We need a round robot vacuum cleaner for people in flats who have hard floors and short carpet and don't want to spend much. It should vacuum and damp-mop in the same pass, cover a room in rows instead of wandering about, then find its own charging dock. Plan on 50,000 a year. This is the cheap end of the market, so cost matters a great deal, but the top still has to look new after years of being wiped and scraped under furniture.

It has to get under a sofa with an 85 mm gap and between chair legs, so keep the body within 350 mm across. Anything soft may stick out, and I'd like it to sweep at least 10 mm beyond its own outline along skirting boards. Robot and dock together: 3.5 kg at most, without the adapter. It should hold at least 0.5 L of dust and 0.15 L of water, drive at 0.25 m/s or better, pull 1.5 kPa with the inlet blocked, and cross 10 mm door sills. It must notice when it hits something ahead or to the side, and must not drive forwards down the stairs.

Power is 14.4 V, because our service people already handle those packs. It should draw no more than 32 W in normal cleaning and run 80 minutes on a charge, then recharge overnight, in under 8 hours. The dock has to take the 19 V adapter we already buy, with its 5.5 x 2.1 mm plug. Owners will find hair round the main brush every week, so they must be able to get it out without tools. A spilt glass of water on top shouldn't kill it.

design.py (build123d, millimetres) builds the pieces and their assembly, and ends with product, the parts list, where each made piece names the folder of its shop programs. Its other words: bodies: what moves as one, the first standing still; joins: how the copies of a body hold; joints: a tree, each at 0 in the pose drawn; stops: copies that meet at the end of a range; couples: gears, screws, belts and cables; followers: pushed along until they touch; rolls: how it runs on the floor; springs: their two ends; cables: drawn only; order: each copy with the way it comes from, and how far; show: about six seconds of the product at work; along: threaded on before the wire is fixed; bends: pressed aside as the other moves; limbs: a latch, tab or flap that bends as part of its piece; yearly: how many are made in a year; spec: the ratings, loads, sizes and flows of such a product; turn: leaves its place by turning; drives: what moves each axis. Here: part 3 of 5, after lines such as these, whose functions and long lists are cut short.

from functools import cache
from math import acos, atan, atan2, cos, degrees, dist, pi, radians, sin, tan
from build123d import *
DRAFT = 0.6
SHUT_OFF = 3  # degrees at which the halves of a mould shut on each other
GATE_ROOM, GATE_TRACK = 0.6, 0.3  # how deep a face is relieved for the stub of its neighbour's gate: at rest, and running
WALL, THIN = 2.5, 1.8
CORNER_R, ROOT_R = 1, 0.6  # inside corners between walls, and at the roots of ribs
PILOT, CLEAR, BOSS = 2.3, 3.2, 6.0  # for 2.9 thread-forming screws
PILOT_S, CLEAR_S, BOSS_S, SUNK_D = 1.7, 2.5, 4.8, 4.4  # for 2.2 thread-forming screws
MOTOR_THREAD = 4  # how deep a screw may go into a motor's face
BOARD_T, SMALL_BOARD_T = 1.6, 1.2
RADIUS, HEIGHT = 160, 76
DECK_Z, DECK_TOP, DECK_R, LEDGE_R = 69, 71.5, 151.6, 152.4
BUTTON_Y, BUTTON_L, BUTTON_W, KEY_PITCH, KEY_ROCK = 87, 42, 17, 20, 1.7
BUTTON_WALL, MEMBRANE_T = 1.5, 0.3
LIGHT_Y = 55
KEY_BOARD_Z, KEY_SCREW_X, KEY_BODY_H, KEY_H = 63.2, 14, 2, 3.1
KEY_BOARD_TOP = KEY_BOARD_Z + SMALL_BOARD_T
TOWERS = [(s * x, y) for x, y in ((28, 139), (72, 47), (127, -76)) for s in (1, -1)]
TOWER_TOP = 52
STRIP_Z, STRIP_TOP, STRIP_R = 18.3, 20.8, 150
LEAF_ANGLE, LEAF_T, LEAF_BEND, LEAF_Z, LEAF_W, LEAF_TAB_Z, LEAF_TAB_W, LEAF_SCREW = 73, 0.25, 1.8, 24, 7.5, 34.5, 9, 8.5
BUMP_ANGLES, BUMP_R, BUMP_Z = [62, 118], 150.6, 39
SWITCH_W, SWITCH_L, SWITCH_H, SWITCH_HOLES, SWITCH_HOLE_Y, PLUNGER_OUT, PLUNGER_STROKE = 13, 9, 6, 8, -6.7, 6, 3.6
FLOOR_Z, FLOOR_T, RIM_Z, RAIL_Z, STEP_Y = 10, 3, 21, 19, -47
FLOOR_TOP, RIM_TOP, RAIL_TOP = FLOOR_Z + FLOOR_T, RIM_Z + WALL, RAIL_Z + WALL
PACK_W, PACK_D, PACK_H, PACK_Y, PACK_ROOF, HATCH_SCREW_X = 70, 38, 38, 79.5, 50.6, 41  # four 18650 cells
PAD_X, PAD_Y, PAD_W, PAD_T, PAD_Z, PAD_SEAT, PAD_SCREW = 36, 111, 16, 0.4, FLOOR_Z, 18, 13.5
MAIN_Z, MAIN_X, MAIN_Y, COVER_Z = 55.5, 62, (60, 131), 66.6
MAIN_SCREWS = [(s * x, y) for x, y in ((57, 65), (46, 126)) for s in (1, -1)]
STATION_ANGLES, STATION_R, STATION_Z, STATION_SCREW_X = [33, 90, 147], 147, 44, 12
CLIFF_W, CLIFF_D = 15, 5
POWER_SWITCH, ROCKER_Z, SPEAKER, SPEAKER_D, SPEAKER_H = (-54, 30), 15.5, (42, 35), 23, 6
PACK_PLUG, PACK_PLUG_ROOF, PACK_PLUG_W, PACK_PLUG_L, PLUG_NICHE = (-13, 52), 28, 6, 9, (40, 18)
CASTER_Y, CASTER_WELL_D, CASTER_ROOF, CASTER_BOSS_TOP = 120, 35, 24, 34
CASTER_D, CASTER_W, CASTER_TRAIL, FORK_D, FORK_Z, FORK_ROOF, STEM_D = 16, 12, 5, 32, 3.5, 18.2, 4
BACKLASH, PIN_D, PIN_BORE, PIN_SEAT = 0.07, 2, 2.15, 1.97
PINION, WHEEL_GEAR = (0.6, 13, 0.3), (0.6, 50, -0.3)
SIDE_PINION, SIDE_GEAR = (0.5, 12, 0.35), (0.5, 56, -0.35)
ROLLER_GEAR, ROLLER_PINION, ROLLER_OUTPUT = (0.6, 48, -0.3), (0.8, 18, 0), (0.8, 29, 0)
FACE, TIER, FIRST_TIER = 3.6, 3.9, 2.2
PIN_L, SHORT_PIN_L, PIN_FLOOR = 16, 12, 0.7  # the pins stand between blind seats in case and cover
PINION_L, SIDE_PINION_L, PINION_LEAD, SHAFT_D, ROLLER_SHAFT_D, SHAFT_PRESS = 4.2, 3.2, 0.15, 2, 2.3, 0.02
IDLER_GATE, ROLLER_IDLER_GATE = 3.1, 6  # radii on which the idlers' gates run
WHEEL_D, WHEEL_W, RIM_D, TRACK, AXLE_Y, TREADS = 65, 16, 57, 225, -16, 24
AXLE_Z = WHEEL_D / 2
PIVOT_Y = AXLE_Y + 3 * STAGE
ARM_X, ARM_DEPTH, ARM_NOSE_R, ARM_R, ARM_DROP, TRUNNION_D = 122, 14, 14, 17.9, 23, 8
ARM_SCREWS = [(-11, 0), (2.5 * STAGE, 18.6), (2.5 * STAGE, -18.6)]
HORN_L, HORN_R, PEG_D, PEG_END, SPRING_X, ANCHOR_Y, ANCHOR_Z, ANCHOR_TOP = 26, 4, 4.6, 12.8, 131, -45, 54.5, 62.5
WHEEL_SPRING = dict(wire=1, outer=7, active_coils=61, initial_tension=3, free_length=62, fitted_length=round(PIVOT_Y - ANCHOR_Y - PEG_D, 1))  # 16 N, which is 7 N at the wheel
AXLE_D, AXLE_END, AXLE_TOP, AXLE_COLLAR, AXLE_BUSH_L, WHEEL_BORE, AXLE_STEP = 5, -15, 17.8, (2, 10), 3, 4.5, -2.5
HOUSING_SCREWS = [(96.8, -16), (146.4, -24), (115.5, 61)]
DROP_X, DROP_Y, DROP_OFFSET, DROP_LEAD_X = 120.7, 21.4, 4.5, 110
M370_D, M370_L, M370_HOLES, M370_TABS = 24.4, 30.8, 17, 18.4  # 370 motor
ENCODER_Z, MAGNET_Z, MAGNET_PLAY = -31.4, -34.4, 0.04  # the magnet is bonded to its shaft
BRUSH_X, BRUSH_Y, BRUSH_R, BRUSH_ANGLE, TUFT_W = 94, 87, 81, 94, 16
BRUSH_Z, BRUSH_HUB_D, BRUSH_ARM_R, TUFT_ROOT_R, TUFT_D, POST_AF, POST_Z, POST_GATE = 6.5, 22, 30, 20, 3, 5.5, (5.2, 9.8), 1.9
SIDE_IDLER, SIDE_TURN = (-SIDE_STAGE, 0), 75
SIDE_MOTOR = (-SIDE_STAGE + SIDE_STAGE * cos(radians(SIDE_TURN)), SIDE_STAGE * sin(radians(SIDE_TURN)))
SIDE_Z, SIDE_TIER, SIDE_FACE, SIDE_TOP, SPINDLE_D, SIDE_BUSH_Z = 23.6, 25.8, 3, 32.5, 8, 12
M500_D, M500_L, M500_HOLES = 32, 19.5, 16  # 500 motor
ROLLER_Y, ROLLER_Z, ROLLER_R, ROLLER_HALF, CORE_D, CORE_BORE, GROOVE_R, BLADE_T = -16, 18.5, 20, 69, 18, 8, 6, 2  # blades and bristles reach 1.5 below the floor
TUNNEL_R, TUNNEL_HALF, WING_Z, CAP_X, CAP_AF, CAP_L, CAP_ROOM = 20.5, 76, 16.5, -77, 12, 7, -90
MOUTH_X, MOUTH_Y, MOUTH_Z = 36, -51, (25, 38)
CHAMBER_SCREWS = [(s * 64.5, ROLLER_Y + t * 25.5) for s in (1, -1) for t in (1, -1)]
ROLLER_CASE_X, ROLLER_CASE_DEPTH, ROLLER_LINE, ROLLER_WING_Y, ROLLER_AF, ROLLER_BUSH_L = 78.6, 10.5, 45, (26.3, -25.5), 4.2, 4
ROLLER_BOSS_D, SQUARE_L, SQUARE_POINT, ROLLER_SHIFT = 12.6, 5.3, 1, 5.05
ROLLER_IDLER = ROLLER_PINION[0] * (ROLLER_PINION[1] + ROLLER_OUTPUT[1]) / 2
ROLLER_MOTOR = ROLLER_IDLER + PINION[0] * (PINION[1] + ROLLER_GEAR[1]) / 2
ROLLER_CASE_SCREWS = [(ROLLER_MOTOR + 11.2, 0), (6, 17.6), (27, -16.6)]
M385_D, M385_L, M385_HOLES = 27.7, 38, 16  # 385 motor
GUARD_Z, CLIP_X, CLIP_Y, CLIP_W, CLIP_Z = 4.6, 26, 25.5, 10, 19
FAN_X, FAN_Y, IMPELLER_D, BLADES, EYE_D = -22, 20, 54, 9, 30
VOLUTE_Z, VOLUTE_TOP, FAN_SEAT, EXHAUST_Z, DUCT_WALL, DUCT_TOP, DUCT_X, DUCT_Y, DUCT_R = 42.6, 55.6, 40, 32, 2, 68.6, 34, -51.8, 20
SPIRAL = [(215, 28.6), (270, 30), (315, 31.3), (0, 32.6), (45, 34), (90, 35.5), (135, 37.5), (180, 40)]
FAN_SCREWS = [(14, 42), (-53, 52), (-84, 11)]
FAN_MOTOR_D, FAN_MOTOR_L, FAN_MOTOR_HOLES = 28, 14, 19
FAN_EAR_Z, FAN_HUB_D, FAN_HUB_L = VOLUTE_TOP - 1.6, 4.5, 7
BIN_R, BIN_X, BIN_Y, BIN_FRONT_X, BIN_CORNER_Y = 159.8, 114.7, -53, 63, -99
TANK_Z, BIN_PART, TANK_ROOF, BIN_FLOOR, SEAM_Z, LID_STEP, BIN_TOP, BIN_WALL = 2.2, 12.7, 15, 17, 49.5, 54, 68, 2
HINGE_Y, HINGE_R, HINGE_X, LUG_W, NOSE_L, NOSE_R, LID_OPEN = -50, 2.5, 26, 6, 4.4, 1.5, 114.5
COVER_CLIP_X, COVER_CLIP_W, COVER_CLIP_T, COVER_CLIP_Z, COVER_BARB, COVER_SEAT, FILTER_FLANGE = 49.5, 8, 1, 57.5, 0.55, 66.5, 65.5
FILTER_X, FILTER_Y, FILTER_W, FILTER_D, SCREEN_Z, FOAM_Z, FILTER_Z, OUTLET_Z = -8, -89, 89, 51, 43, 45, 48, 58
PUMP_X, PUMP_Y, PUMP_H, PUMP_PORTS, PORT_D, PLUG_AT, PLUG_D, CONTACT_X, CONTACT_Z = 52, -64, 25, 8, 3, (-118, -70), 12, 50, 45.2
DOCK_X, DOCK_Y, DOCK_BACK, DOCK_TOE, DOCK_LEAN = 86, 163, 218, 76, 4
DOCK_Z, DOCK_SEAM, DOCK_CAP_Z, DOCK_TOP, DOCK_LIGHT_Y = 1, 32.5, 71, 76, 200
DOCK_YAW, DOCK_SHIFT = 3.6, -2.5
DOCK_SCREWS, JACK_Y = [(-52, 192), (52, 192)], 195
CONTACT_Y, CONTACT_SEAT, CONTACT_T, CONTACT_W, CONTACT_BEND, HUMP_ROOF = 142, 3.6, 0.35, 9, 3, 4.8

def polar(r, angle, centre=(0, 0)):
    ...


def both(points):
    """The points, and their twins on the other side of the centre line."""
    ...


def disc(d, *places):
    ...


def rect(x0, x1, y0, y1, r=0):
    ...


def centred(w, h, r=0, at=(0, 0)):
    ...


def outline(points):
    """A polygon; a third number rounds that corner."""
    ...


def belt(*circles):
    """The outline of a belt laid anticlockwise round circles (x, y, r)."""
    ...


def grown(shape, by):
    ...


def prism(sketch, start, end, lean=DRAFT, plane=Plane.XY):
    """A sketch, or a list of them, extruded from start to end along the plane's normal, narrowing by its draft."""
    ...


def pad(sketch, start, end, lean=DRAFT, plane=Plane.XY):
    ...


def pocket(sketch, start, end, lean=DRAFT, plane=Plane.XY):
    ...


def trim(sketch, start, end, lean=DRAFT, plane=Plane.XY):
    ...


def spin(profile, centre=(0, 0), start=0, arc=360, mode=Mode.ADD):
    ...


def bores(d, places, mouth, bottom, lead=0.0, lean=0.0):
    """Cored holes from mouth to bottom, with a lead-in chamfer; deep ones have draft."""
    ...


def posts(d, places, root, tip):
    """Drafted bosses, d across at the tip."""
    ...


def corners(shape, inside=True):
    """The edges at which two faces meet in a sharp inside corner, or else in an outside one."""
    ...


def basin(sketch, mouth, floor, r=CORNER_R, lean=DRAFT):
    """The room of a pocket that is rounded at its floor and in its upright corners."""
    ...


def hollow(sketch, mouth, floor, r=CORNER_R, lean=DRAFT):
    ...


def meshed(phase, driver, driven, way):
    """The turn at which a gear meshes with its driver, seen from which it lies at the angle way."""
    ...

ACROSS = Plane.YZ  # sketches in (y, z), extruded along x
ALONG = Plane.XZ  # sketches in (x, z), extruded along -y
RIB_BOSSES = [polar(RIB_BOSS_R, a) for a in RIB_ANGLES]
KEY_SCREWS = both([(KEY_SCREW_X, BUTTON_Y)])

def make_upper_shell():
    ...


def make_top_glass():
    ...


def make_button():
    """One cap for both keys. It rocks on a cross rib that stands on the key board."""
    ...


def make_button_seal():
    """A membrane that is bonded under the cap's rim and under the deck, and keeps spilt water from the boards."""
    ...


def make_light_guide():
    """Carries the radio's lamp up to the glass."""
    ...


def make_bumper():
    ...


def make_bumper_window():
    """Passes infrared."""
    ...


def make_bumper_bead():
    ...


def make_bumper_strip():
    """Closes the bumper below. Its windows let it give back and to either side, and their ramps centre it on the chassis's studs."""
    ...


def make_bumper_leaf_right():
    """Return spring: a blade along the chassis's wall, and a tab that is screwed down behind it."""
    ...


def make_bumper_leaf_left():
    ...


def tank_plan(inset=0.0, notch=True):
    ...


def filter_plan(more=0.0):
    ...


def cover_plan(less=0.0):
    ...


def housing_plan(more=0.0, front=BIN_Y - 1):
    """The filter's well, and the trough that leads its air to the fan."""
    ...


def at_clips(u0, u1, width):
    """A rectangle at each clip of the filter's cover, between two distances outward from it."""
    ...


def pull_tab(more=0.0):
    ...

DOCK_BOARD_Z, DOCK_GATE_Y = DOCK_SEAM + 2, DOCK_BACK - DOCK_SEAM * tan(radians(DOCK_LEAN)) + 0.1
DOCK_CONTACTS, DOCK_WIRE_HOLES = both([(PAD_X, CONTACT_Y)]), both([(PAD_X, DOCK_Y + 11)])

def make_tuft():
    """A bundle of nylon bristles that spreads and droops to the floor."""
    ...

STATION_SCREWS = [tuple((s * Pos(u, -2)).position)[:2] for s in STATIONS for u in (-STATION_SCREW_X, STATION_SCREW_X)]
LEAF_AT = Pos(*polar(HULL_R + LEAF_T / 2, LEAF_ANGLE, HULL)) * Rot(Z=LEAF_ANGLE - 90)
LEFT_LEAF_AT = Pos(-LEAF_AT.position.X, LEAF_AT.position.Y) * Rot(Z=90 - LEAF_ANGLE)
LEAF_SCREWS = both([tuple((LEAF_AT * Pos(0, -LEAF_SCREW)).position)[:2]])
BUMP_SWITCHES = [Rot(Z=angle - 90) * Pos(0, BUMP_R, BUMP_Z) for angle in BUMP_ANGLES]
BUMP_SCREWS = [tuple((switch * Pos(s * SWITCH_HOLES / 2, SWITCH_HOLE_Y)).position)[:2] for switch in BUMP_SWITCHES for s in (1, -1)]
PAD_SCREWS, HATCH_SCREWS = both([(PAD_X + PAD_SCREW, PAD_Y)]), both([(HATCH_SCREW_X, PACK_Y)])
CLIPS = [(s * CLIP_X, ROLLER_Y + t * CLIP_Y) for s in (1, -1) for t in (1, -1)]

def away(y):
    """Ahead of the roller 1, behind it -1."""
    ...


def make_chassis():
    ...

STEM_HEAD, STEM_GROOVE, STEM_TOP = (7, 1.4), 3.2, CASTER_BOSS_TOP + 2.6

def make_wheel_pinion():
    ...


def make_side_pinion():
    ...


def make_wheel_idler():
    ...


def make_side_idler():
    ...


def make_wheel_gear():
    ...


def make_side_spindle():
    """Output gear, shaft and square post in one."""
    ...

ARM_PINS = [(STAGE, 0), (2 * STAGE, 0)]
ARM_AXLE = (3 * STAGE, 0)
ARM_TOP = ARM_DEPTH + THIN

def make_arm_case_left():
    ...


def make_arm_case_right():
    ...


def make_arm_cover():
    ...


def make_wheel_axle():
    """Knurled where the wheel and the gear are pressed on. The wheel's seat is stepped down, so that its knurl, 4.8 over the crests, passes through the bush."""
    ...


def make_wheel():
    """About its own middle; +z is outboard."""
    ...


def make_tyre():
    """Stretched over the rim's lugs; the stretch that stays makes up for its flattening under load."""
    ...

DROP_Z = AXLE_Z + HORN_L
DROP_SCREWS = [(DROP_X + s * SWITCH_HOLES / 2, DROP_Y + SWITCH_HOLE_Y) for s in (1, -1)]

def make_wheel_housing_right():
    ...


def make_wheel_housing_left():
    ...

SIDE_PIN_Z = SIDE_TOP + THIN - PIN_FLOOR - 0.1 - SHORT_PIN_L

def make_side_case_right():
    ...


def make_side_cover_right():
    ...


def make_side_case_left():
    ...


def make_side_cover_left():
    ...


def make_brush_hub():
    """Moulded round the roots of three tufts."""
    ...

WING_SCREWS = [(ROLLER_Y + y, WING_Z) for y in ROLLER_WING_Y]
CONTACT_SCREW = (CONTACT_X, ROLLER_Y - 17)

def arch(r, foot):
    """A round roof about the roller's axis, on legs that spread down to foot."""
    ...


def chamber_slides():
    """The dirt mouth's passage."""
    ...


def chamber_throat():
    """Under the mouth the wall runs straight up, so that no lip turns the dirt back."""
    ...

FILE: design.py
def make_brush_chamber():
    outer_r, cap_top = TUNNEL_R + 2, ROLLER_Z + CAP_AF / 2
    with BuildPart() as chamber:
        add(prism(arch(outer_r, FLOOR_TOP), -90, 90, 0, ACROSS) & prism(rect(-TUNNEL_HALF - 2.2, TUNNEL_HALF + 2.2, -100, 100), FLOOR_TOP, HEIGHT))
        pad(rect(CAP_ROOM - 2, -TUNNEL_HALF, ROLLER_Y - CAP_AF / 2 - 2.2, ROLLER_Y + CAP_AF / 2 + 2.2), FLOOR_TOP, cap_top + 2)  # box for the bearing cap
        pad(rect(-MOUTH_X - 2.4, MOUTH_X + 2.4, MOUTH_Z[0] - 2.3, MOUTH_Z[1] + 2.3, 5), -ROLLER_Y, -MOUTH_Y, plane=ALONG)  # spout
        fillet(corners(chamber.part).filter_by(lambda edge: abs((edge @ 0.5).X) < MOUTH_X + 3), CORNER_R)
        posts(BOSS_S + 1.4, CHAMBER_SCREWS, FLOOR_TOP, FLOOR_TOP + 6.6)
        pad([belt((y, z, BOSS / 2 + 0.2), (ROLLER_Y + away(y) * TUNNEL_R, z, BOSS / 2 + 0.2)) for y, z in WING_SCREWS], ROLLER_CASE_X - 10, ROLLER_CASE_X, 0, ACROSS)
        posts(BOSS_S, [CONTACT_SCREW], ROLLER_Z + 10, CONTACT_Z - 2.5)
        add(prism(arch(TUNNEL_R, FLOOR_TOP), -90, 90, 0, ACROSS) & prism(rect(-TUNNEL_HALF - 0.2, TUNNEL_HALF + 0.2, -100, 100), FLOOR_TOP, HEIGHT), mode=Mode.SUBTRACT)
        fillet(corners(chamber.part).filter_by(lambda edge: abs(abs((edge @ 0.5).X) - TUNNEL_HALF) < 0.3), CORNER_R)
        hollow(rect(CAP_ROOM - 0.1, -TUNNEL_HALF + 4, ROLLER_Y - CAP_AF / 2 - 0.22, ROLLER_Y + CAP_AF / 2 + 0.22), FLOOR_TOP, cap_top)
        pocket(arch(ROLLER_BOSS_D / 2 + 0.2, FLOOR_TOP), TUNNEL_HALF - 1, TUNNEL_HALF + 4, 0, ACROSS)  # for the gear case's boss
        add([chamber_slides(), chamber_throat()], mode=Mode.SUBTRACT)
        bores(PILOT_S, CHAMBER_SCREWS, FLOOR_TOP, FLOOR_TOP + 5.2, 0.3)
        bores(PILOT_S, [CONTACT_SCREW], CONTACT_Z - 2.5, CONTACT_Z - 9.5, 0.2)
        pocket(disc(PILOT, *WING_SCREWS), ROLLER_CASE_X, ROLLER_CASE_X - 8.6, 0, ACROSS)
    return chamber.part


# The roller drive's own frame: x from the roller's axis to the motor, z outboard.
ROLLER_WINGS = [polar(dist((y, z), (ROLLER_Y, ROLLER_Z)), degrees(atan2(z - ROLLER_Z, y - ROLLER_Y)) - ROLLER_LINE) for y, z in WING_SCREWS]
ROLLER_MOTOR_SCREWS = [(ROLLER_MOTOR, s * M385_HOLES / 2) for s in (1, -1)]


def roller_case_plan(inset=0.0):
    return belt((0, 0, 14.8 - inset), (ROLLER_IDLER, 0, 17.3 - inset), (ROLLER_MOTOR, 0, 14 - inset), (ROLLER_IDLER, 0, 17.3 - inset))


def make_roller_case():
    """Glass-filled, since the motor's face reaches 100 C on carpet."""
    with BuildPart() as case:
        pad(roller_case_plan(), 0, ROLLER_CASE_DEPTH)
        for x, y in ROLLER_WINGS:
            pad(belt((x, y, 3.2), (0.4 * x, 0.4 * y, 4.2)) - roller_case_plan(1), 0, THIN, 0)
        hollow(roller_case_plan(THIN - 0.1), ROLLER_CASE_DEPTH, THIN, 0.8)
        pad(disc(BOSS_S + 0.4, *ROLLER_CASE_SCREWS), 0, ROLLER_CASE_DEPTH)
        bores(PILOT_S + 0.1, ROLLER_CASE_SCREWS, ROLLER_CASE_DEPTH, 2, 0.3, DRAFT)
        bores(CLEAR, ROLLER_WINGS, 0, THIN)
        bores(10.1, [(ROLLER_MOTOR, 0)], 0, THIN)
        bores(2.7, ROLLER_MOTOR_SCREWS, 0, THIN)
        bores(2 * ROLLER_IDLER_GATE + 2, [(ROLLER_IDLER, 0)], THIN, THIN - GATE_TRACK)  # track for the idler's gate
        posts(5, [(ROLLER_IDLER, 0)], THIN - GATE_TRACK, FIRST_TIER - 0.15)
        bores(PIN_SEAT + 0.01, [(ROLLER_IDLER, 0)], FIRST_TIER - 0.15, 0, 0.2)
        posts(ROLLER_BOSS_D, [(0, 0)], 0, THIN - ROLLER_BUSH_L - 1)
        bores(9, [(0, 0)], THIN, THIN - ROLLER_BUSH_L)
        bores(9.2, [(0, 0)], THIN, THIN - 1.4, 0, 4)  # lead-in for the bush
        bores(6.8, [(0, 0)], 0, THIN - ROLLER_BUSH_L - 1)
    return case.part


def make_roller_cover():
    top = ROLLER_CASE_DEPTH + THIN
    with BuildPart() as cover:
        pad(roller_case_plan(0.1) + disc(BOSS_S + 0.2, *ROLLER_CASE_SCREWS), ROLLER_CASE_DEPTH, top, 0)
        pad(roller_case_plan(THIN) - roller_case_plan(THIN + 1) - disc(BOSS_S + 1, *ROLLER_CASE_SCREWS) & rect(ROLLER_IDLER + 4, ROLLER_MOTOR + 7, -30, 30), ROLLER_CASE_DEPTH, ROLLER_CASE_DEPTH - 1.2, 0)  # locating lip
        pad(disc(5, (ROLLER_IDLER, 0)), ROLLER_CASE_DEPTH, ROLLER_CASE_DEPTH - 0.3, 0)
        posts(5, [(ROLLER_IDLER, 0)], top, top + 1.8)
        posts(7.6, [(0, 0)], top, top + 1.4)
        bores(CLEAR_S, ROLLER_CASE_SCREWS, ROLLER_CASE_DEPTH, top)
        bores(PIN_D + 0.05, [(ROLLER_IDLER, 0)], ROLLER_CASE_DEPTH - 0.3, top + 0.7, 0.2)
        bores(4.55, [(0, 0)], ROLLER_CASE_DEPTH, top + 0.2, 0.2)
    return cover.part


def core_section():
    grooves = [Rot(Z=90 * k) * rect(GROOVE_R, CORE_D, -BLADE_T / 2, BLADE_T / 2) for k in range(4)]
    return disc(CORE_D) - centred(CORE_BORE, CORE_BORE) - grooves


def make_roller_core():
    with BuildPart() as core:
        pad(core_section(), -ROLLER_HALF, ROLLER_HALF, 0)
    return core.part


def roller_hub():
    """A flange that keeps hair off the bearings, and a square plug for the core."""
    spin([(0, 0), (13, 0), (13, 2), (0, 2)])
    pad(centred(CORE_BORE - 0.04, CORE_BORE - 0.04, 0.6), 0, -10)


def make_drive_hub():
    with BuildPart() as hub:
        roller_hub()
        pocket(centred(ROLLER_AF + 0.2, ROLLER_AF + 0.2), 2, -8.4)
        bores(ROLLER_AF, [(0, 0)], 2, 0, SQUARE_POINT)
    return hub.part


HUB_NECK, ROLLER_PIN = -CAP_X - ROLLER_HALF, (3, 16, 12)  # the pin's diameter, length and depth in the hub


def make_idle_hub():
    """Moulded round the bearing's pin."""
    d, _, depth = ROLLER_PIN
    with BuildPart() as hub:
        roller_hub()
        spin([(0, 2), (3.4, 2), (3.3, HUB_NECK - 1.1), (2.2, HUB_NECK), (0, HUB_NECK)])
        bores(d, [(0, 0)], HUB_NECK, HUB_NECK - depth)
        pocket(centred(4.4, 4.4), -10, HUB_NECK - depth - 1.4)
    return hub.part


def make_bearing_cap():
    with BuildPart() as cap:
        pad(centred(CAP_AF, CAP_AF, 3), 0, CAP_L)
        bores(6.96, [(0, 0)], 0, 3, 0.3)  # 683 bearing
        bores(5.6, [(0, 0)], 3, CAP_L - 1.6)
    return cap.part


BLADE_PLAN = (GROOVE_R, ROLLER_R, -ROLLER_HALF, ROLLER_HALF)


def make_roller_blade():
    with BuildPart() as blade:
        pad(rect(*BLADE_PLAN, 0.5), 0, BLADE_T, 0)
    return blade.part


def make_bristle_row():
    """Tufts on a spine, set in a vee so that they sweep to the middle, and trimmed to one radius."""
    tufts, root = 21, CORE_D / 2 + 1.2
    with BuildPart() as row:
        pad(rect(GROOVE_R, CORE_D / 2 + 2, -BLADE_T / 2, BLADE_T / 2), -ROLLER_HALF, ROLLER_HALF, 0)
        bundles = []
        for k in range(tufts):
            place = 2 * k / (tufts - 1) - 1
            lean = 60 * abs(place) - 30
            way = Plane((root, 0, place * (ROLLER_HALF - 4)), x_dir=(0, 0, 1), z_dir=(*polar(1, lean), 0))
            reach = ((ROLLER_R - 0.1) ** 2 - (root * sin(radians(lean))) ** 2) ** 0.5 - root * cos(radians(lean))
            bundles.append(prism(disc(1.7), 0, reach, -7, way))
        add(bundles)
    return row.part


SCRAPER_PLAN = (-TUNNEL_HALF + 3, TUNNEL_HALF - 3, 0, GUARD_Z + THIN)
GUARD_MOUTH, SCRAPER_T = 16.6, 1
CLIP_HOOK = [(-0.8, GUARD_Z + THIN), (0.55, GUARD_Z + THIN), (0.7, CLIP_Z - 0.2), (1.6, CLIP_Z + 0.55), (1.6, CLIP_Z + 1), (0.4, CLIP_Z + 3.2), (-0.5, CLIP_Z + 3.2)]  # goes in at 29 deg, comes out at 50
SKID_X, SKID_L = (-56, -14, 14, 56), 16


def clip_taper(x, y):
    """A clip narrows from the plate to its tip."""
    return prism(centred(CLIP_W, 8, at=(x, y)), GUARD_Z + THIN, CLIP_HOOK[-1][1], SHUT_OFF)


def make_guard():
    top, half = GUARD_Z + THIN, CLIP_Y + 3
    with BuildPart() as guard:
        pad(rect(CAP_ROOM - 2, ROLLER_CASE_X - 0.6, ROLLER_Y - half, ROLLER_Y + half, 4), GUARD_Z, top, 0)
        rim = rect(CAP_ROOM - 1.6, ROLLER_CASE_X - 0.8, ROLLER_Y - TUNNEL_R - 1.7, ROLLER_Y + TUNNEL_R + 1.7, 2)
        pad(rim - grown(rim, -1.6), top, FLOOR_Z)
        pocket(rect(-TUNNEL_HALF + 0.8, TUNNEL_HALF - 0.8, ROLLER_Y - GUARD_MOUTH - 2, ROLLER_Y + GUARD_MOUTH, 2), GUARD_Z, top, 0)
        # A finger holds the bearing cap up, another keeps it in
        pad(rect(CAP_X - CAP_L + 2.5, CAP_X - CAP_L + 4.1, ROLLER_Y - 4, ROLLER_Y + 4), ROLLER_Z - CAP_AF / 2 - 0.05, top, -DRAFT)
        pad(rect(CAP_X - CAP_L - 2.4, CAP_X - CAP_L - 0.3, ROLLER_Y - 4, ROLLER_Y + 4), top, ROLLER_Z + 2)
        # Skids lift it over a sill
        slope = outline([(ROLLER_Y, GUARD_Z), (ROLLER_Y + half, GUARD_Z), (ROLLER_Y + half + SKID_L, FLOOR_Z - 1), (ROLLER_Y + half + SKID_L, FLOOR_Z), (ROLLER_Y, FLOOR_Z)])
        skids = [prism(rect(x - 1, x + 1, ROLLER_Y + TUNNEL_R + 1, ROLLER_Y + half + SKID_L), GUARD_Z, FLOOR_Z - 0.2) for x in SKID_X]
        add([skid & prism(slope, CAP_ROOM, -CAP_ROOM, 0, ACROSS) for skid in skids])
        # Four clips, each with a window under its barb
        for x, y in CLIPS:
            way = away(y)
            add(prism(outline([(y + way * u, z) for u, z in CLIP_HOOK]), x - CLIP_W, x + CLIP_W, 0, ACROSS) & clip_taper(x, y))
            pocket(rect(x - CLIP_W / 2, x + CLIP_W / 2, y + way * CLIP_HOOK[1][0], y + way * 4), GUARD_Z, top, 0)
    return guard.part


def make_scraper():
    with BuildPart() as lip:
        pad(rect(*SCRAPER_PLAN, 0.5), 0, SCRAPER_T, 0)
    return lip.part


# ---------------------------------------------------------------- fan and ducts

FAN = (FAN_X, FAN_Y)
FAN_MOTOR_SCREWS = [polar(FAN_MOTOR_HOLES / 2, a, FAN) for a in (0, 180)]
EXHAUST_OUTER = [(-64, 6), (-97, -28), (-97, -53.5), (-121, -70.5)]
EXHAUST_INNER = [(-106.7, -83.7), (-65.2, -46.2), (-58, -12)]


@cache
def air_plan(more=0.0):
    """The inside of the volute and of the exhaust that leaves it."""
    spiral = [polar(r, a, FAN) for a, r in SPIRAL]
    with BuildSketch() as plan:
        with BuildLine():
            arc = RadiusArc(spiral[0], spiral[1], -(SPIRAL[0][1] + SPIRAL[1][1]) / 2)
            for end in spiral[3::2]:
                arc = TangentArc(arc @ 1, end, tangent=arc % 1)
            Polyline(spiral[-1], *EXHAUST_OUTER, *EXHAUST_INNER, spiral[0])
        make_face()
        bends = [spiral[-1], *EXHAUST_OUTER[:-1], *EXHAUST_INNER[1:], spiral[0]]
        fillet([plan.vertices().sort_by_distance((*bend, 0))[0] for bend in bends], DUCT_WALL + CORNER_R)
    return grown(plan.sketch, more) if more else plan.sketch


def exhaust_end():
    (x0, y0), (x1, y1) = EXHAUST_OUTER[-1], EXHAUST_INNER[0]
    return Pos((x0 + x1) / 2, (y0 + y1) / 2) * Rot(Z=degrees(atan2(y1 - y0, x1 - x0))) * rect(-15, 15, -10, 3)


def exhaust_mouth():
    return prism(exhaust_end(), VOLUTE_TOP, EXHAUST_Z, -SHUT_OFF)


def fan_ears():
    return [belt((x, y, 3.6), (x + 0.2 * (FAN_X - x), y + 0.2 * (FAN_Y - y), 4.6)) if y > FAN_Y else belt((x, y, 3.6), (x + 11, y - 10, 4.6)) for x, y in FAN_SCREWS]

def make_fan_housing():
    deep, floor = rect(-200, -68, -200, -41), VOLUTE_Z + DUCT_WALL
    with BuildPart() as housing:
        pad(air_plan(DUCT_WALL), VOLUTE_TOP, VOLUTE_Z)
        pad(air_plan(DUCT_WALL) & deep, VOLUTE_TOP, EXHAUST_Z)
        for ear in fan_ears():
            pad(ear, FAN_EAR_Z, VOLUTE_TOP, 0)
        pad(disc(FAN_MOTOR_D + 4, FAN), VOLUTE_Z, FAN_SEAT, 0)
        hollow(air_plan(), VOLUTE_TOP, floor)
        hollow(air_plan() & grown(deep, -DUCT_WALL), VOLUTE_TOP, EXHAUST_Z + DUCT_WALL)
        pocket(disc(FAN_MOTOR_D, FAN), floor, FAN_SEAT + DUCT_WALL, 0)
        add(exhaust_mouth(), mode=Mode.SUBTRACT)
        bores(CLEAR, FAN_SCREWS, FAN_EAR_Z, VOLUTE_TOP)
        bores(8.1, [FAN], FAN_SEAT, floor)
        bores(2.7, FAN_MOTOR_SCREWS, FAN_SEAT, floor)
        bores(3, [polar(10, a, FAN) for a in (60, 120, 240, 300)], FAN_SEAT, floor)  # the impeller's back draws cooling air through the motor
    return housing.part


@cache
def duct_plan(more=0.0):
    funnel = belt((*FAN, DUCT_R + more), (-DUCT_X + 6, DUCT_Y + 11, 6 + more), (DUCT_X - 6, DUCT_Y + 11, 6 + more))
    return funnel + rect(-DUCT_X - more, DUCT_X + more, DUCT_Y - (0 if more else 3), DUCT_Y + 11)


def make_fan_cover():
    top = VOLUTE_TOP + DUCT_WALL
    with BuildPart() as cover:
        pad(air_plan(DUCT_WALL) + duct_plan(DUCT_WALL + 1.4) + fan_ears() - exhaust_end(), VOLUTE_TOP, top, 0)
        pad((disc(2 * (DUCT_R + DUCT_WALL + 1.3), FAN) - disc(2 * (DUCT_R + DUCT_WALL + 0.15), FAN)) & rect(-100, 100, FAN_Y - 2, 100) - rect(FAN_X + 15, 100, -100, 100), top, top + 1, 0)  # locates the duct
        spin([(0, VOLUTE_TOP), (EYE_D / 2, VOLUTE_TOP), (EYE_D / 2, top - 1), (EYE_D / 2 + 1, top), (0, top)], FAN, mode=Mode.SUBTRACT)
        bores(CLEAR, FAN_SCREWS, VOLUTE_TOP, top)
    return cover.part


def duct_room():
    return basin(duct_plan(), VOLUTE_TOP + DUCT_WALL, DUCT_TOP - DUCT_WALL, lean=SHUT_OFF)


def make_intake_duct():
    with BuildPart() as duct:
        pad(duct_plan(DUCT_WALL), VOLUTE_TOP + DUCT_WALL, DUCT_TOP)
        add(duct_room(), mode=Mode.SUBTRACT)
    return duct.part


IMPELLER_Z = VOLUTE_Z + DUCT_WALL + 0.6


def make_impeller():
    """Moulded round a knurled brass hub."""
    r, plate, top = IMPELLER_D / 2, 1.3, VOLUTE_TOP - 0.6 - IMPELLER_Z
    with BuildSketch() as blade:
        with BuildLine():
            ThreePointArc(polar(11.5, 0), polar(19.5, -34), polar(r - 0.7, -56))
        trace(line_width=1.2)
    with BuildPart() as impeller:
        pad(disc(IMPELLER_D + 4), 0, plate, 0)
        vane = prism(blade.sketch, 1, top)
        add([Rot(Z=360 * k / BLADES) * vane for k in range(BLADES)])
        fillet(corners(impeller.part), plate / 2)
        trim(disc(IMPELLER_D), 0, top + 1, 0)
        spin([(0, 0), (5.2, 0), (5.2, plate), (3.9, 3), (3.7, FAN_HUB_L), (0, FAN_HUB_L)])
        bores(FAN_HUB_D, [(0, 0)], 0, FAN_HUB_L)
    return impeller.part


# ---------------------------------------------------------------- seals, filters and cloth

CLOTH_T, CLOTH_INSET, FLAP_T = 3, 4, 0.5  # the welded tank presses the cloth 0.5 on the floor
# All three foam gaskets are of very soft polyurethane, 5 kPa at 25 %; the two at the bin's mouths push it back on its latch with 8 N
DIRT_GASKET = (2 * MOUTH_X + 8, MOUTH_Z[1] - MOUTH_Z[0] + 8, 4, 4)  # width, height, web, thickness
AIR_GASKET, AIR_GASKET_Z = (2 * DUCT_X + 8, 14.5, 4, 4), 61.6
FLAP = (2 * MOUTH_X + 6, MOUTH_Z[1] - MOUTH_Z[0] + 6)
SEAL = (11, SPINDLE_D - 1.1, 1.5)
PIPE_D, PIPE_L = 4, DOCK_TOP - 0.3 - DOCK_BOARD_Z - BOARD_T - 2
# A clip's section, outward from its first leg: down, round, and up to the barb, which goes in at 25 degrees and comes out at 50
COVER_CLIP = [(3.6, BIN_TOP - 0.2), (2.7, BIN_TOP - 0.2), (2.5, COVER_CLIP_Z + COVER_CLIP_T), (1.15, COVER_CLIP_Z + COVER_CLIP_T), (COVER_CLIP_T, BIN_TOP), (-4, BIN_TOP), (-4, COVER_SEAT), (0, COVER_SEAT),
              (0.15, COVER_CLIP_Z, 0.8), (3.5, COVER_CLIP_Z, 0.8), (3.6, FILTER_FLANGE - 2.2), (3.7 + COVER_BARB, FILTER_FLANGE - 0.8), (3.7 + COVER_BARB, FILTER_FLANGE - 0.5), (3.65, FILTER_FLANGE)]


def flat(sketch, thickness):
    with BuildPart() as sheet:
        pad(sketch, 0, thickness, 0)
    return sheet.part


def gasket(width, height, web, thickness):
    return flat(centred(width, height, web + 0.5) - centred(width - 2 * web, height - 2 * web, 1), thickness)


def make_dirt_gasket():
    return gasket(*DIRT_GASKET)


def make_air_gasket():
    return gasket(*AIR_GASKET)


def make_inlet_flap():
    return flat(centred(*FLAP, 2), FLAP_T)


def make_filter_foam():
    return flat(filter_plan(), FILTER_Z - FOAM_Z)


def make_mop_cloth():
    return flat(tank_plan(CLOTH_INSET), CLOTH_T)


def filter_outlet():
    return prism(rect(-DUCT_X, DUCT_X, FILTER_Y, BIN_Y), OUTLET_Z, BIN_TOP, -SHUT_OFF)


def make_filter_housing():
    """Welded into the bin's lid by its flange, whose two ears catch the cover. The grid in its floor holds back coarse dirt."""
    columns, rows, flange = 14, 4, FILTER_FLANGE
    step_x, step_y = (FILTER_W - 5) / columns, (FILTER_D - 5) / rows
    with BuildPart() as housing:
        pad(filter_plan(3), flange, SCREEN_Z)
        pad(rect(-DUCT_X - 2.4, DUCT_X + 2.4, FILTER_Y, BIN_Y - 1), flange, OUTLET_Z - THIN)
        pad(housing_plan(1.5) + at_clips(-2, 7.5, COVER_CLIP_W + 8), flange, BIN_TOP, 0)
        pocket(at_clips(-0.4, 3.7, COVER_CLIP_W + 0.6), flange, BIN_TOP, 0)
        pocket(filter_plan(0.3), FOAM_Z, BIN_TOP, -DRAFT)
        add(filter_outlet(), mode=Mode.SUBTRACT)
        pocket(cover_plan() + pull_tab(0.3) + at_clips(-4, 0, COVER_CLIP_W + 0.6), COVER_SEAT, BIN_TOP, 0)
        with BuildSketch(Plane.XY.offset(SCREEN_Z)):
            with Locations((FILTER_X, FILTER_Y)):
                with GridLocations(step_x, step_y, columns, rows):
                    Rectangle(step_x - 1.4, step_y - 1.4)
        extrude(amount=FOAM_Z - SCREEN_Z, mode=Mode.SUBTRACT)
    return housing.part


def make_filter_cover():
    """Snaps in by a folded clip at each end, and pulls out with about 10 N by its tab over the thumb's well."""
    with BuildPart() as cover:
        pad(cover_plan(0.2) + pull_tab(), COVER_SEAT, BIN_TOP, 0)
        pad((filter_plan(0.4) - filter_plan(-1.2)) - rect(-DUCT_X, DUCT_X, FILTER_Y, 0), COVER_SEAT, OUTLET_Z)  # skirt, which keeps the filter down
        fillet(corners(cover.part).filter_by(lambda edge: filter_plan(-1.1).face().is_inside(((edge @ 0.5).X, (edge @ 0.5).Y))), 0.8)
        for s, room in zip((1, -1), at_clips(-5, 6, COVER_CLIP_W)):
            add(prism(outline([(FILTER_X + s * (COVER_CLIP_X + u), *rest) for u, *rest in COVER_CLIP]), RADIUS, 0, 0, ALONG) & prism(room, BIN_TOP, COVER_CLIP_Z, SHUT_OFF))
    return cover.part


def make_tank_plug():
    with BuildPart() as plug:
        spin([(0, 1.4), (PLUG_D / 2 + 2.5, 1.4), (PLUG_D / 2 + 2.5, 0), (PLUG_D / 2 + 0.35, 0), (PLUG_D / 2 + 0.35, -3), (PLUG_D / 2 - 0.6, -4.5), (PLUG_D / 2 - 1.8, -4.5), (PLUG_D / 2 - 2, -0.4), (0, -0.4)])
        pad(rect(-3, 3, 0, PLUG_D + 1, 1), 0, 1.4, 0)  # pull tab
        bores(0.6, [(0, 0)], 1.4, -0.4)  # lets air in as the pump draws
    return plug.part


def make_dock_light_pipe():
    return flat(disc(PIPE_D), PIPE_L)


# ---------------------------------------------------------------- bare boards and the main one's cover

MAIN_PLAN = [(-MAIN_X, MAIN_Y[0]), (MAIN_X, MAIN_Y[0]), (MAIN_X, MAIN_Y[1] - 8), (MAIN_X - 8, MAIN_Y[1]), (8 - MAIN_X, MAIN_Y[1]), (-MAIN_X, MAIN_Y[1] - 8)]
PACK_LEAD_NOTCH = (-32, -20, MAIN_Y[0] - 2, MAIN_Y[0] + 5)
KEY_PLAN = (-19, 19, LIGHT_Y - 5, BUTTON_Y + 20)
STATION_PLAN = [(-15.5, 4.2), (-15.5, -5), (-8, -13), (8, -13), (15.5, -5), (15.5, 4.2)]
CLIFF_SOCKET_Y, DOCK_LEAD_Y = -10, DOCK_Y + 18
STATION_HOLES = [(s * STATION_SCREW_X, -2) for s in (1, -1)]
DOCK_PLAN = [(-62, DOCK_Y + 15), (66, DOCK_Y + 15), (DOCK_X - 6.5, JACK_Y - 8), (DOCK_X - 6.5, DOCK_BACK - 12), (-62, DOCK_BACK - 12)]
ENCODER_D, ENCODER_HOLE, ENCODER_TABS = M370_D + 2, 7, [(0, s * M370_TABS / 2) for s in (1, -1)]


def board(sketch, thickness, *holes):
    with BuildPart() as bare:
        pad(sketch, 0, thickness, 0)
        for d, places in holes:
            bores(d, places, 0, thickness)
    return bare.part


def make_board_cover():
    """Keeps spilt water off the main board; its four cups take the board's screws."""
    seat, top = MAIN_Z + BOARD_T, COVER_Z + THIN
    plan = grown(outline(MAIN_PLAN), 1.5) - rect(KEY_PLAN[0] - 1.5, KEY_PLAN[1] + 1.5, 0, KEY_PLAN[3] + 1.5, 2)
    with BuildPart() as cover:
        pad(plan, COVER_Z, top, 0)
        pad(grown(outline(MAIN_PLAN), 1.5) - outline(MAIN_PLAN) - rect(-MAIN_X + 20, MAIN_X - 20, 0, MAIN_Y[0] + 1), COVER_Z, COVER_Z - 2.5, 0)  # drip edge
        posts(8.8, MAIN_SCREWS, COVER_Z, seat)
        pocket(disc(6.2, *MAIN_SCREWS), seat + 1.4, top, -DRAFT)
        bores(CLEAR, MAIN_SCREWS, seat, seat + 1.4)
    return cover.part


def main_plan():
    return outline(MAIN_PLAN) - rect(*PACK_LEAD_NOTCH, 1)


def make_main_board():
    return board(main_plan(), BOARD_T, (CLEAR, MAIN_SCREWS))


def make_key_board():
    return board(rect(*KEY_PLAN), SMALL_BOARD_T, (CLEAR_S, KEY_SCREWS))


def make_infrared_board():
    return board(outline(STATION_PLAN), SMALL_BOARD_T, (CLEAR_S, STATION_HOLES))


def make_encoder_board():
    return board(disc(ENCODER_D), SMALL_BOARD_T, (ENCODER_HOLE, [(0, 0)]), (1.5, ENCODER_TABS))


def make_dock_board():
    return board(outline(DOCK_PLAN), BOARD_T, (CLEAR, DOCK_SCREWS))


# ---------------------------------------------------------------- bought parts


@cache
def screw(d, length, head_d, head_h, point):
    """A pan head with a cross recess; the shank points to -z."""
    with BuildPart() as part:
        spin([(0, -length), (d / 2 - 0.4 * point, -length), (d / 2, point - length), (d / 2, 0), (head_d / 2, 0), (head_d / 2, head_h, head_h / 2), (0, head_h)])
        pocket(centred(d, 0.25 * d) + centred(0.25 * d, d), head_h, head_h / 2, 0)
    return part.part


def tapping(d, length):
    return screw(d, length, 1.9 * d, 0.83 * d, 0.8 * d)


def machine_screw(d, length):
    return screw(d, length, {2: 4, 2.5: 5, 3: 5.6}[d], 0.8 * d, 0.3)


def make_flange_screw():
    with BuildPart() as part:
        add(screw(2.2, 6.5, 4.2, 1.8, 1.76))
        pad(disc(7.6), 0, 0.6, 0)
    return part.part


def make_sunk_screw():
    """The top of its head is z = 0."""
    d, length = 2.2, 6.5
    with BuildPart() as part:
        spin([(0, -length), (0.4, -length), (d / 2, 1.76 - length), (d / 2, (d - SUNK_D) / 2), (SUNK_D / 2, 0), (0, 0)])
        pocket(centred(d, 0.25 * d) + centred(0.25 * d, d), 0, -0.8, 0)
    return part.part


def dowel(d, length):
    with BuildPart() as pin:
        Cylinder(d / 2, length, align=(Align.CENTER, Align.CENTER, Align.MIN))
        chamfer(pin.edges().filter_by(GeomType.CIRCLE), 0.2)
    return pin.part


def ring(bore, outside, length):
    return flat(disc(outside) - disc(bore), length)


def coil(spring):
    return ring(spring["outer"] - 2 * spring["wire"], spring["outer"], spring["fitted_length"])


def make_spindle_seal():
    return ring(SEAL[1], SEAL[0], SEAL[2])


def make_stem_clip():
    return flat(disc(7) - disc(STEM_GROOVE) - rect(0, 4, -1.35, 1.35), 0.6)


def motor_can(d, length, boss, shaft, holes, screw_d, tail=0.0, tabs=0.0):
    """Its face is z = 0, and its shaft points to +z."""
    with BuildPart() as can:
        spin([(0, -length), (d / 2, -length, 0.6), (d / 2, 0, 1), (boss / 2, 0), (boss / 2, 1.5), (0, 1.5)])
        if tail:
            pad(disc(6.4), -length, -length - tail, 0)
        if tabs:
            pad(disc(1.4, *[(0, s * tabs / 2) for s in (1, -1)]), -length, -length - 2.6, 0)
        bores(shaft + 0.06, [(0, 0)], 1.5, -length - tail)
        bores(screw_d, [(0, s * holes / 2) for s in (1, -1)], 0, -MOTOR_THREAD)
    return can.part


def motor_threads(holes, d, pitch):
    return [{"male": False, "d": d, "pitch": pitch, "from": [0, s * holes / 2, 0], "to": [0, s * holes / 2, -MOTOR_THREAD]} for s in (1, -1)]


def shaft(d, low, high):
    with BuildPart() as rod:
        pad(disc(d), low, high, 0)
    return rod.part


def make_battery_pack():
    """Four 18650 cells in shrink film, with the protection board at one end."""
    with BuildPart() as pack:
        pad(centred(PACK_D, PACK_H, 9.2), -PACK_W / 2, PACK_W / 2, 0, ACROSS)
        for k in range(4):
            pocket(Rot(Z=90 * k) * outline([(PACK_D / 2, -3), (PACK_D / 2 - 1.5, 0), (PACK_D / 2, 3)]), -PACK_W / 2, PACK_W / 2 - 4, 0, ACROSS)
    return pack.part


def switch_body(plunger_x):
    """The plunger's face is y = 0."""
    with BuildPart() as body:
        pad(rect(-SWITCH_W / 2, SWITCH_W / 2, -SWITCH_L, 0, 0.6), -SWITCH_H / 2, SWITCH_H / 2, 0)
        bores(2.3, [(s * SWITCH_HOLES / 2, SWITCH_HOLE_Y) for s in (1, -1)], -SWITCH_H / 2, SWITCH_H / 2)
        pocket(disc(2.7, (plunger_x, 0)), 0, 1.5 + PLUNGER_STROKE, 0, ALONG)
    return body.part


def make_switch_plunger():
    with BuildPart() as plunger:
        pad(disc(2.6), 1.5, -PLUNGER_OUT, 0, ALONG)
        fillet(plunger.edges().sort_by(Axis.Y)[-1], 1)
    return plunger.part


def make_key_body():
    with BuildPart() as body:
        pad(centred(6, 6, 0.5), 0, KEY_BODY_H, 0)
        bores(3.1, [(0, 0)], KEY_BODY_H, 0.7)
    return body.part


def make_rocker_switch():
    with BuildPart() as rocker:
        pad(centred(19, 12.7), 0, -11, 0)
        pad(centred(21, 15, 1), 0, 2, 0)
        pad(outline([(-8.3, 2), (8.3, 2), (8.3, 5.1), (0, 3.1), (-8.3, 3.1)]), -5, 5, 0, ALONG)
        for s in (1, -1):
            pad(centred(0.8, 4.8, at=(s * 3.5, 0)), -11, -17.1, 0)
            pad(outline([(s * 9.4, -FLOOR_T - 0.05), (s * 10.1, -FLOOR_T - 0.05), (s * 9.4, -7.5)]), -2, 2, 0, ALONG)  # barb
    return rocker.part


def make_cliff_sensor():
    """Its shoulder is z = 0; emitter and receiver look down."""
    with BuildPart() as sensor:
        pad(centred(CLIFF_W + 1.6, CLIFF_D + 1, 0.5), 0, 11, 0)
        pad(centred(CLIFF_W, CLIFF_D), 0, -WALL - 1.4, 0)
        for s in (1, -1):
            pad(outline([(s * (CLIFF_W / 2 - 0.1), -WALL - 0.05), (s * (CLIFF_W / 2 + 0.5), -WALL - 0.05), (s * (CLIFF_W / 2 - 0.1), -WALL - 1.4)]), -1.5, 1.5, 0, ALONG)
        bores(3.4, both([(3.5, 0)]), -WALL - 1.4, -WALL)
    return sensor.part


def make_pack_connector():
    """A panel socket with the pack's plug in it; its shoulder is z = 0."""
    half = PACK_PLUG_L / 2
    with BuildPart() as connector:
        pad(centred(PACK_PLUG_W + 1.2, PACK_PLUG_L + 1.6, 0.5), 0, 5, 0)
        pad(centred(PACK_PLUG_W, PACK_PLUG_L), 0, -14, 0)
        for s in (1, -1):
            pad(outline([(s * (half - 0.1), -WALL - 0.05), (s * (half + 0.55), -WALL - 0.05), (s * (half - 0.1), -WALL - 2)]), -1.5, 1.5, 0, ACROSS)
    return connector.part


def make_speaker():
    with BuildPart() as speaker:
        spin([(0, 1.5), (SPEAKER_D / 2 - 2, 0), (SPEAKER_D / 2, 0), (SPEAKER_D / 2, 2.5), (7, 4), (6, SPEAKER_H), (0, SPEAKER_H)])
    return speaker.part


def make_pleated_filter():
    """Its soft frame seals all round in the housing."""
    pleats, step = 20, (FILTER_W - 4) / 40
    zigzag = [(FILTER_X + (k - pleats) * step, FILTER_Z + (1 if k % 2 else 8.4)) for k in range(2 * pleats + 1)]
    with BuildPart() as element:
        pad(filter_plan(0.75) - filter_plan(-2.2), FILTER_Z, OUTLET_Z, 0)
        pad(outline([*zigzag, *[(x, z + 1.2) for x, z in zigzag[::-1]]]), -FILTER_Y - FILTER_D / 2 + 2, -FILTER_Y + FILTER_D / 2 - 2, 0, ALONG)
    return element.part


def make_pump():
    """Its two nozzles plug into the tank's roof."""
    ports = [(0, s * PUMP_PORTS / 2) for s in (1, -1)]
    with BuildPart() as pump:
        pad(centred(13, 15, 3), 0, 10, 0)
        pad(disc(12) & centred(10, 12), 10, PUMP_H, 0)
        pad(disc(PORT_D, *ports), 0, -2, 0)
        bores(1.6, ports, -2, 4)
    return pump.part


def o_ring(bore, cord):
    with BuildPart() as seal:
        Torus((bore + cord) / 2, cord / 2)
    return seal.part


def make_bin_contacts():
    """A plate with three lands, which slides into its notch."""
    with BuildPart() as plate:
        pad(rect(-4, 4, -3.6, -0.2), -2.5, 2.5, 0)
        pad(rect(-5, 5, -3.8, -2.6), -2.5, 2.5, 0)
        pad(rect(-5, 5, -0.2, 0.5), -2.5, 2.5, 0)
    return plate.part


def make_bay_contacts():
    """Three sprung pins in a block with a lug."""
    lug = CONTACT_SCREW[1] - BIN_Y
    with BuildPart() as block:
        pad(rect(-4, 4, 3, lug - 3), -2.5, 2.5, 0)
        pad(rect(-3, 3, lug - 4, lug + 3, 1), -2.5, -1, 0)
        bores(CLEAR_S, [(0, lug)], -2.5, 0)
        pad(disc(1.4, (-2.54, 0), (0, 0), (2.54, 0)), -3, -0.5, 0, ALONG)
    return block.part


def make_dock_jack():
    """Its mouth is x = 0, and it stands on z = 0."""
    with BuildPart() as jack:
        pad(rect(-14, 0, -4.5, 4.5), 0, 11, 0)
        pocket(disc(6.2, (0, 6.5)) - disc(2, (0, 6.5)), -10, 0, 0, ACROSS)
    return jack.part


def make_foot():
    with BuildPart() as foot:
        spin([(0, 0), (5, 0), (4.2, -1), (0, -1)])
    return foot.part


# ---------------------------------------------------------------- places

SIDES = (1, -1)  # right, left
FLIP = Rot(X=180)


def facing(origin, z_dir, x_dir):
    return Plane(origin, x_dir=x_dir, z_dir=z_dir).location


def down(places, z, frame=Pos()):
    """Screws that go in from above."""
    return [frame * Pos(x, y, z) for x, y in places]


def up(places, z, frame=Pos()):
    """Screws that go in from below."""
    return [frame * Pos(x, y, z) * FLIP for x, y in places]


def sided(side, places):
    return [(side * x, y) for x, y in places]


ARMS = [facing((s * ARM_X, PIVOT_Y, AXLE_Z), (s, 0, 0), (0, -1, 0)) for s in SIDES]
ARM_TURNS = [0]
for _ in range(3):
    ARM_TURNS.append(meshed(ARM_TURNS[-1], PINION, WHEEL_GEAR, 0))
WHEELS = [facing((s * TRACK / 2, AXLE_Y, AXLE_Z), (s, 0, 0), (0, -1, 0)) for s in SIDES]
DROP_SWITCHES = [Pos(s * DROP_X, DROP_Y, DROP_Z) * Rot(Y=90 - 90 * s) for s in SIDES]
BRUSHES = [Pos(s * BRUSH_X, BRUSH_Y) for s in SIDES]
BRUSH_TURNS = [180 - BRUSH_ANGLE, BRUSH_ANGLE]
SIDE_IDLER_TURNS = [meshed(turn, SIDE_GEAR, SIDE_PINION, 90 + 90 * s) for s, turn in zip(SIDES, BRUSH_TURNS)]
SIDE_WAYS = [SIDE_TURN, 180 - SIDE_TURN]
SIDE_PINION_TURNS = [meshed(turn, SIDE_GEAR, SIDE_PINION, way) for turn, way in zip(SIDE_IDLER_TURNS, SIDE_WAYS)]
SIDE_IDLERS = [b * Pos(s * SIDE_IDLER[0], SIDE_IDLER[1]) for s, b in zip(SIDES, BRUSHES)]
SIDE_AXES = [b * Pos(s * SIDE_MOTOR[0], SIDE_MOTOR[1]) for s, b in zip(SIDES, BRUSHES)]
SIDE_MOTORS = [a * Pos(Z=SIDE_TOP + THIN) * Rot(Z=way) * FLIP for a, way in zip(SIDE_AXES, SIDE_WAYS)]
ROLLER = facing((0, ROLLER_Y, ROLLER_Z), (1, 0, 0), (0, 1, 0)) * Rot(Z=ROLLER_LINE)
ROLLER_DRIVE = ROLLER * Pos(Z=ROLLER_CASE_X)
ROLLER_IDLER_TURN = meshed(0, ROLLER_OUTPUT, ROLLER_PINION, 0)
ROLLER_PINION_TURN = meshed(ROLLER_IDLER_TURN, ROLLER_GEAR, PINION, 0)
CAP = facing((CAP_X, ROLLER_Y, ROLLER_Z), (-1, 0, 0), (0, 1, 0))
CASTER = Pos(0, CASTER_Y)
CASTER_AXLE = facing((0, CASTER_Y - CASTER_TRAIL, CASTER_D / 2), (1, 0, 0), (0, 1, 0))
FAN_MOTOR = Pos(*FAN, FAN_SEAT) * Rot(Z=90)
KEYS = [Pos(0, BUTTON_Y + s * KEY_PITCH / 2, KEY_BOARD_TOP) for s in SIDES]
HINGE_PINS = [facing((s * (HINGE_X + LUG_W), HINGE_Y, SEAM_Z), (-s, 0, 0), (0, 1, 0)) for s in SIDES]
DOCK = Pos(DOCK_SHIFT, CASTER_Y) * Rot(Z=DOCK_YAW) * Pos(0, -CASTER_Y)
REAR = lambda y, z: facing((0, y, z), (0, -1, 0), (1, 0, 0))
SPRING_Y = PIVOT_Y - PEG_D / 2

# Screws by where they sit
BIG_SCREWS = {"shell": up(TOWERS, TOWER_TOP - 2), "main": down(MAIN_SCREWS, MAIN_Z + BOARD_T + 1.4), "housing": down(both(HOUSING_SCREWS), AXLE_Z + 2), "fan": down(FAN_SCREWS, VOLUTE_TOP + DUCT_WALL), "wing": down(ROLLER_WINGS, THIN, ROLLER_DRIVE)}
SMALL_SCREWS = {
    "arm 1": down(ARM_SCREWS, ARM_TOP, ARMS[0]), "arm 2": down(ARM_SCREWS, ARM_TOP, ARMS[1]),
    "roller": down(ROLLER_CASE_SCREWS, ROLLER_CASE_DEPTH + THIN, ROLLER_DRIVE), "chamber": up(CHAMBER_SCREWS, FLOOR_Z + 1), "contacts": down([CONTACT_SCREW], CONTACT_Z - 1),
    "strip": up(RIB_BOSSES, STRIP_Z), "leaf": down(LEAF_SCREWS, LEAF_TAB_Z + LEAF_T), "pad": down(PAD_SCREWS, PAD_SEAT + PAD_T),
    "station": down(STATION_SCREWS, STATION_Z + SMALL_BOARD_T), "keys": up(KEY_SCREWS, KEY_BOARD_Z), "dock": up(DOCK_CONTACTS, CONTACT_SEAT - CONTACT_T / 2, DOCK)}
SWITCH_SCREWS = {"bump": down(BUMP_SCREWS, BUMP_Z + SWITCH_H / 2), "drop 1": up(DROP_SCREWS, DROP_Z - SWITCH_H / 2), "drop 2": up(sided(-1, DROP_SCREWS), DROP_Z - SWITCH_H / 2)}
SUNK_SCREWS = {"hatch": up(HATCH_SCREWS, FLOOR_Z), "brush 1": up([(0, 0)], POST_Z[0] - 1.6, BRUSHES[0]), "brush 2": up([(0, 0)], POST_Z[0] - 1.6, BRUSHES[1])}
FLANGE_SCREWS = {"anchor": down(both([(SPRING_X, ANCHOR_Y)]), ANCHOR_TOP), "peg 1": down([(0, -HORN_L)], PEG_END, ARMS[0]), "peg 2": down([(0, HORN_L)], PEG_END, ARMS[1])}
SCREWS = {"Screw": BIG_SCREWS, "Small screw": SMALL_SCREWS, "Switch screw": SWITCH_SCREWS, "Countersunk screw": SUNK_SCREWS, "Flange screw": FLANGE_SCREWS}


def all_of(table):
    return [place for places in table.values() for place in places]


if __name__ == "__main__":
    pin, side_pin = dowel(PIN_D, PIN_L), dowel(PIN_D, SHORT_PIN_L)
    wheel_idler, side_idler, tuft = make_wheel_idler(), make_side_idler(), make_tuft()
    plunger, axle_bush = make_switch_plunger(), ring(AXLE_D + 0.02, 8.04, AXLE_BUSH_L)

    def copies(shape, places):
        return [place * shape for place in places]

    assembly = Compound(children=[
        Pos() * make_chassis(),  # Chassis-1
        Pos() * make_upper_shell(),  # Upper shell-1
        Pos(Z=DECK_TOP) * make_top_glass(),  # Top glass-1
        Pos(0, BUTTON_Y) * make_button(),  # Button-1
        Pos(0, BUTTON_Y, DECK_Z - MEMBRANE_T) * make_button_seal(),  # Button seal-1
        Pos(0, LIGHT_Y, DECK_Z) * make_light_guide(),  # Light guide-1
        Pos(Z=KEY_BOARD_Z) * make_key_board(),  # Key board-1
        *copies(make_key_body(), KEYS),  # Key switch
        *copies(shaft(3, 1.2, KEY_H), KEYS),  # Key plunger
        Pos() * make_bumper(),  # Bumper-1
        Pos() * make_bumper_window(),  # Bumper window-1
        Pos() * make_bumper_bead(),  # Bumper bead-1
        Pos() * make_bumper_strip(),  # Bumper strip-1
        LEAF_AT * make_bumper_leaf_right(),  # Right leaf spring-1
        LEFT_LEAF_AT * make_bumper_leaf_left(),  # Left leaf spring-1
        *copies(switch_body(0), BUMP_SWITCHES),  # Bump switch
        *copies(plunger, BUMP_SWITCHES),  # Bump plunger
        *copies(switch_body(DROP_OFFSET), DROP_SWITCHES),  # Drop switch
        *copies(plunger, [p * Pos(DROP_OFFSET) for p in DROP_SWITCHES]),  # Drop plunger
        ARMS[0] * make_arm_case_right(),  # Right arm case-1
        ARMS[1] * make_arm_case_left(),  # Left arm case-1
        *copies(make_arm_cover(), ARMS),  # Arm cover
        *copies(motor_can(M370_D, M370_L, 6.4, SHAFT_D, M370_HOLES, 3, 1.5, M370_TABS), ARMS),  # Wheel motor
        *copies(shaft(SHAFT_D, MAGNET_Z - 3, FIRST_TIER + PINION_L), ARMS),  # Wheel motor shaft
        *copies(make_wheel_pinion(), [a * Pos(Z=FIRST_TIER - 0.3) for a in ARMS]),  # Wheel pinion
        *copies(make_encoder_board(), [a * Pos(Z=ENCODER_Z) * Rot(Y=180) for a in ARMS]),  # Encoder board
        *copies(ring(SHAFT_D + MAGNET_PLAY, 13, 2.5), [a * Pos(Z=MAGNET_Z - 2.5) for a in ARMS]),  # Encoder magnet
        *copies(wheel_idler, [a * Pos(*ARM_PINS[k], FIRST_TIER + k * TIER) * Rot(Z=ARM_TURNS[k + 1]) for a in ARMS for k in (0, 1)]),  # Wheel idler
        *copies(pin, [a * Pos(*p, PIN_FLOOR) for a in ARMS for p in ARM_PINS]),  # Gear pin
        *copies(make_wheel_gear(), [a * Pos(*ARM_AXLE, AXLE_COLLAR[1]) * Rot(Z=ARM_TURNS[3]) for a in ARMS]),  # Wheel gear
        *copies(make_wheel_axle(), [a * Pos(*ARM_AXLE) for a in ARMS]),  # Wheel axle
        *copies(axle_bush, [a * Pos(*ARM_AXLE, z) for a in ARMS for z in (THIN - AXLE_BUSH_L, AXLE_TOP - 1 - AXLE_BUSH_L)]),  # Axle bush
        *copies(make_wheel(), WHEELS),  # Wheel
        *copies(make_tyre(), WHEELS),  # Tyre
        Pos() * make_wheel_housing_right(),  # Right wheel housing-1
        Pos() * make_wheel_housing_left(),  # Left wheel housing-1
        *copies(coil(WHEEL_SPRING), [Pos(s * SPRING_X) * REAR(SPRING_Y, DROP_Z) for s in SIDES]),  # Suspension spring
        BRUSHES[0] * make_side_case_right(),  # Right brush case-1
        BRUSHES[1] * make_side_case_left(),  # Left brush case-1
        BRUSHES[0] * make_side_cover_right(),  # Right brush cover-1
        BRUSHES[1] * make_side_cover_left(),  # Left brush cover-1
        *copies(motor_can(M500_D, M500_L, 6.4, SHAFT_D, M500_HOLES, 2), SIDE_MOTORS),  # Brush motor
        *copies(shaft(SHAFT_D, 1 - M500_L, 5.3), SIDE_MOTORS),  # Brush motor shaft
        *copies(make_side_pinion(), [a * Pos(Z=SIDE_TIER + SIDE_FACE + 0.3) * Rot(Z=t) for a, t in zip(SIDE_AXES, SIDE_PINION_TURNS)]),  # Brush pinion
        *copies(side_idler, [a * Pos(Z=SIDE_TIER + 2 * SIDE_FACE + 0.3) * Rot(Z=t) * FLIP for a, t in zip(SIDE_IDLERS, SIDE_IDLER_TURNS)]),  # Brush idler
        *copies(side_pin, [a * Pos(Z=SIDE_PIN_Z) for a in SIDE_IDLERS] + [ROLLER_DRIVE * Pos(ROLLER_IDLER, 0, 0)]),  # Short gear pin

        *copies(make_side_spindle(), [b * Rot(Z=t) for b, t in zip(BRUSHES, BRUSH_TURNS)]),  # Brush spindle
        *copies(ring(SPINDLE_D + 0.02, 11.04, 6), [b * Pos(Z=SIDE_BUSH_Z) for b in BRUSHES]),  # Spindle bush
        *copies(make_spindle_seal(), [b * Pos(Z=SIDE_BUSH_Z - SEAL[2]) for b in BRUSHES]),  # Spindle seal
        *copies(make_brush_hub(), [b * Rot(Z=t) for b, t in zip(BRUSHES, BRUSH_TURNS)]),  # Brush hub
        *copies(tuft, [b * Rot(Z=t + 120 * k) for b, t in zip(BRUSHES, BRUSH_TURNS) for k in range(3)]),  # Bristle tuft
        Pos() * make_brush_chamber(),  # Brush chamber-1
        ROLLER_DRIVE * make_roller_case(),  # Roller gear case-1
        ROLLER_DRIVE * make_roller_cover(),  # Roller gear cover-1
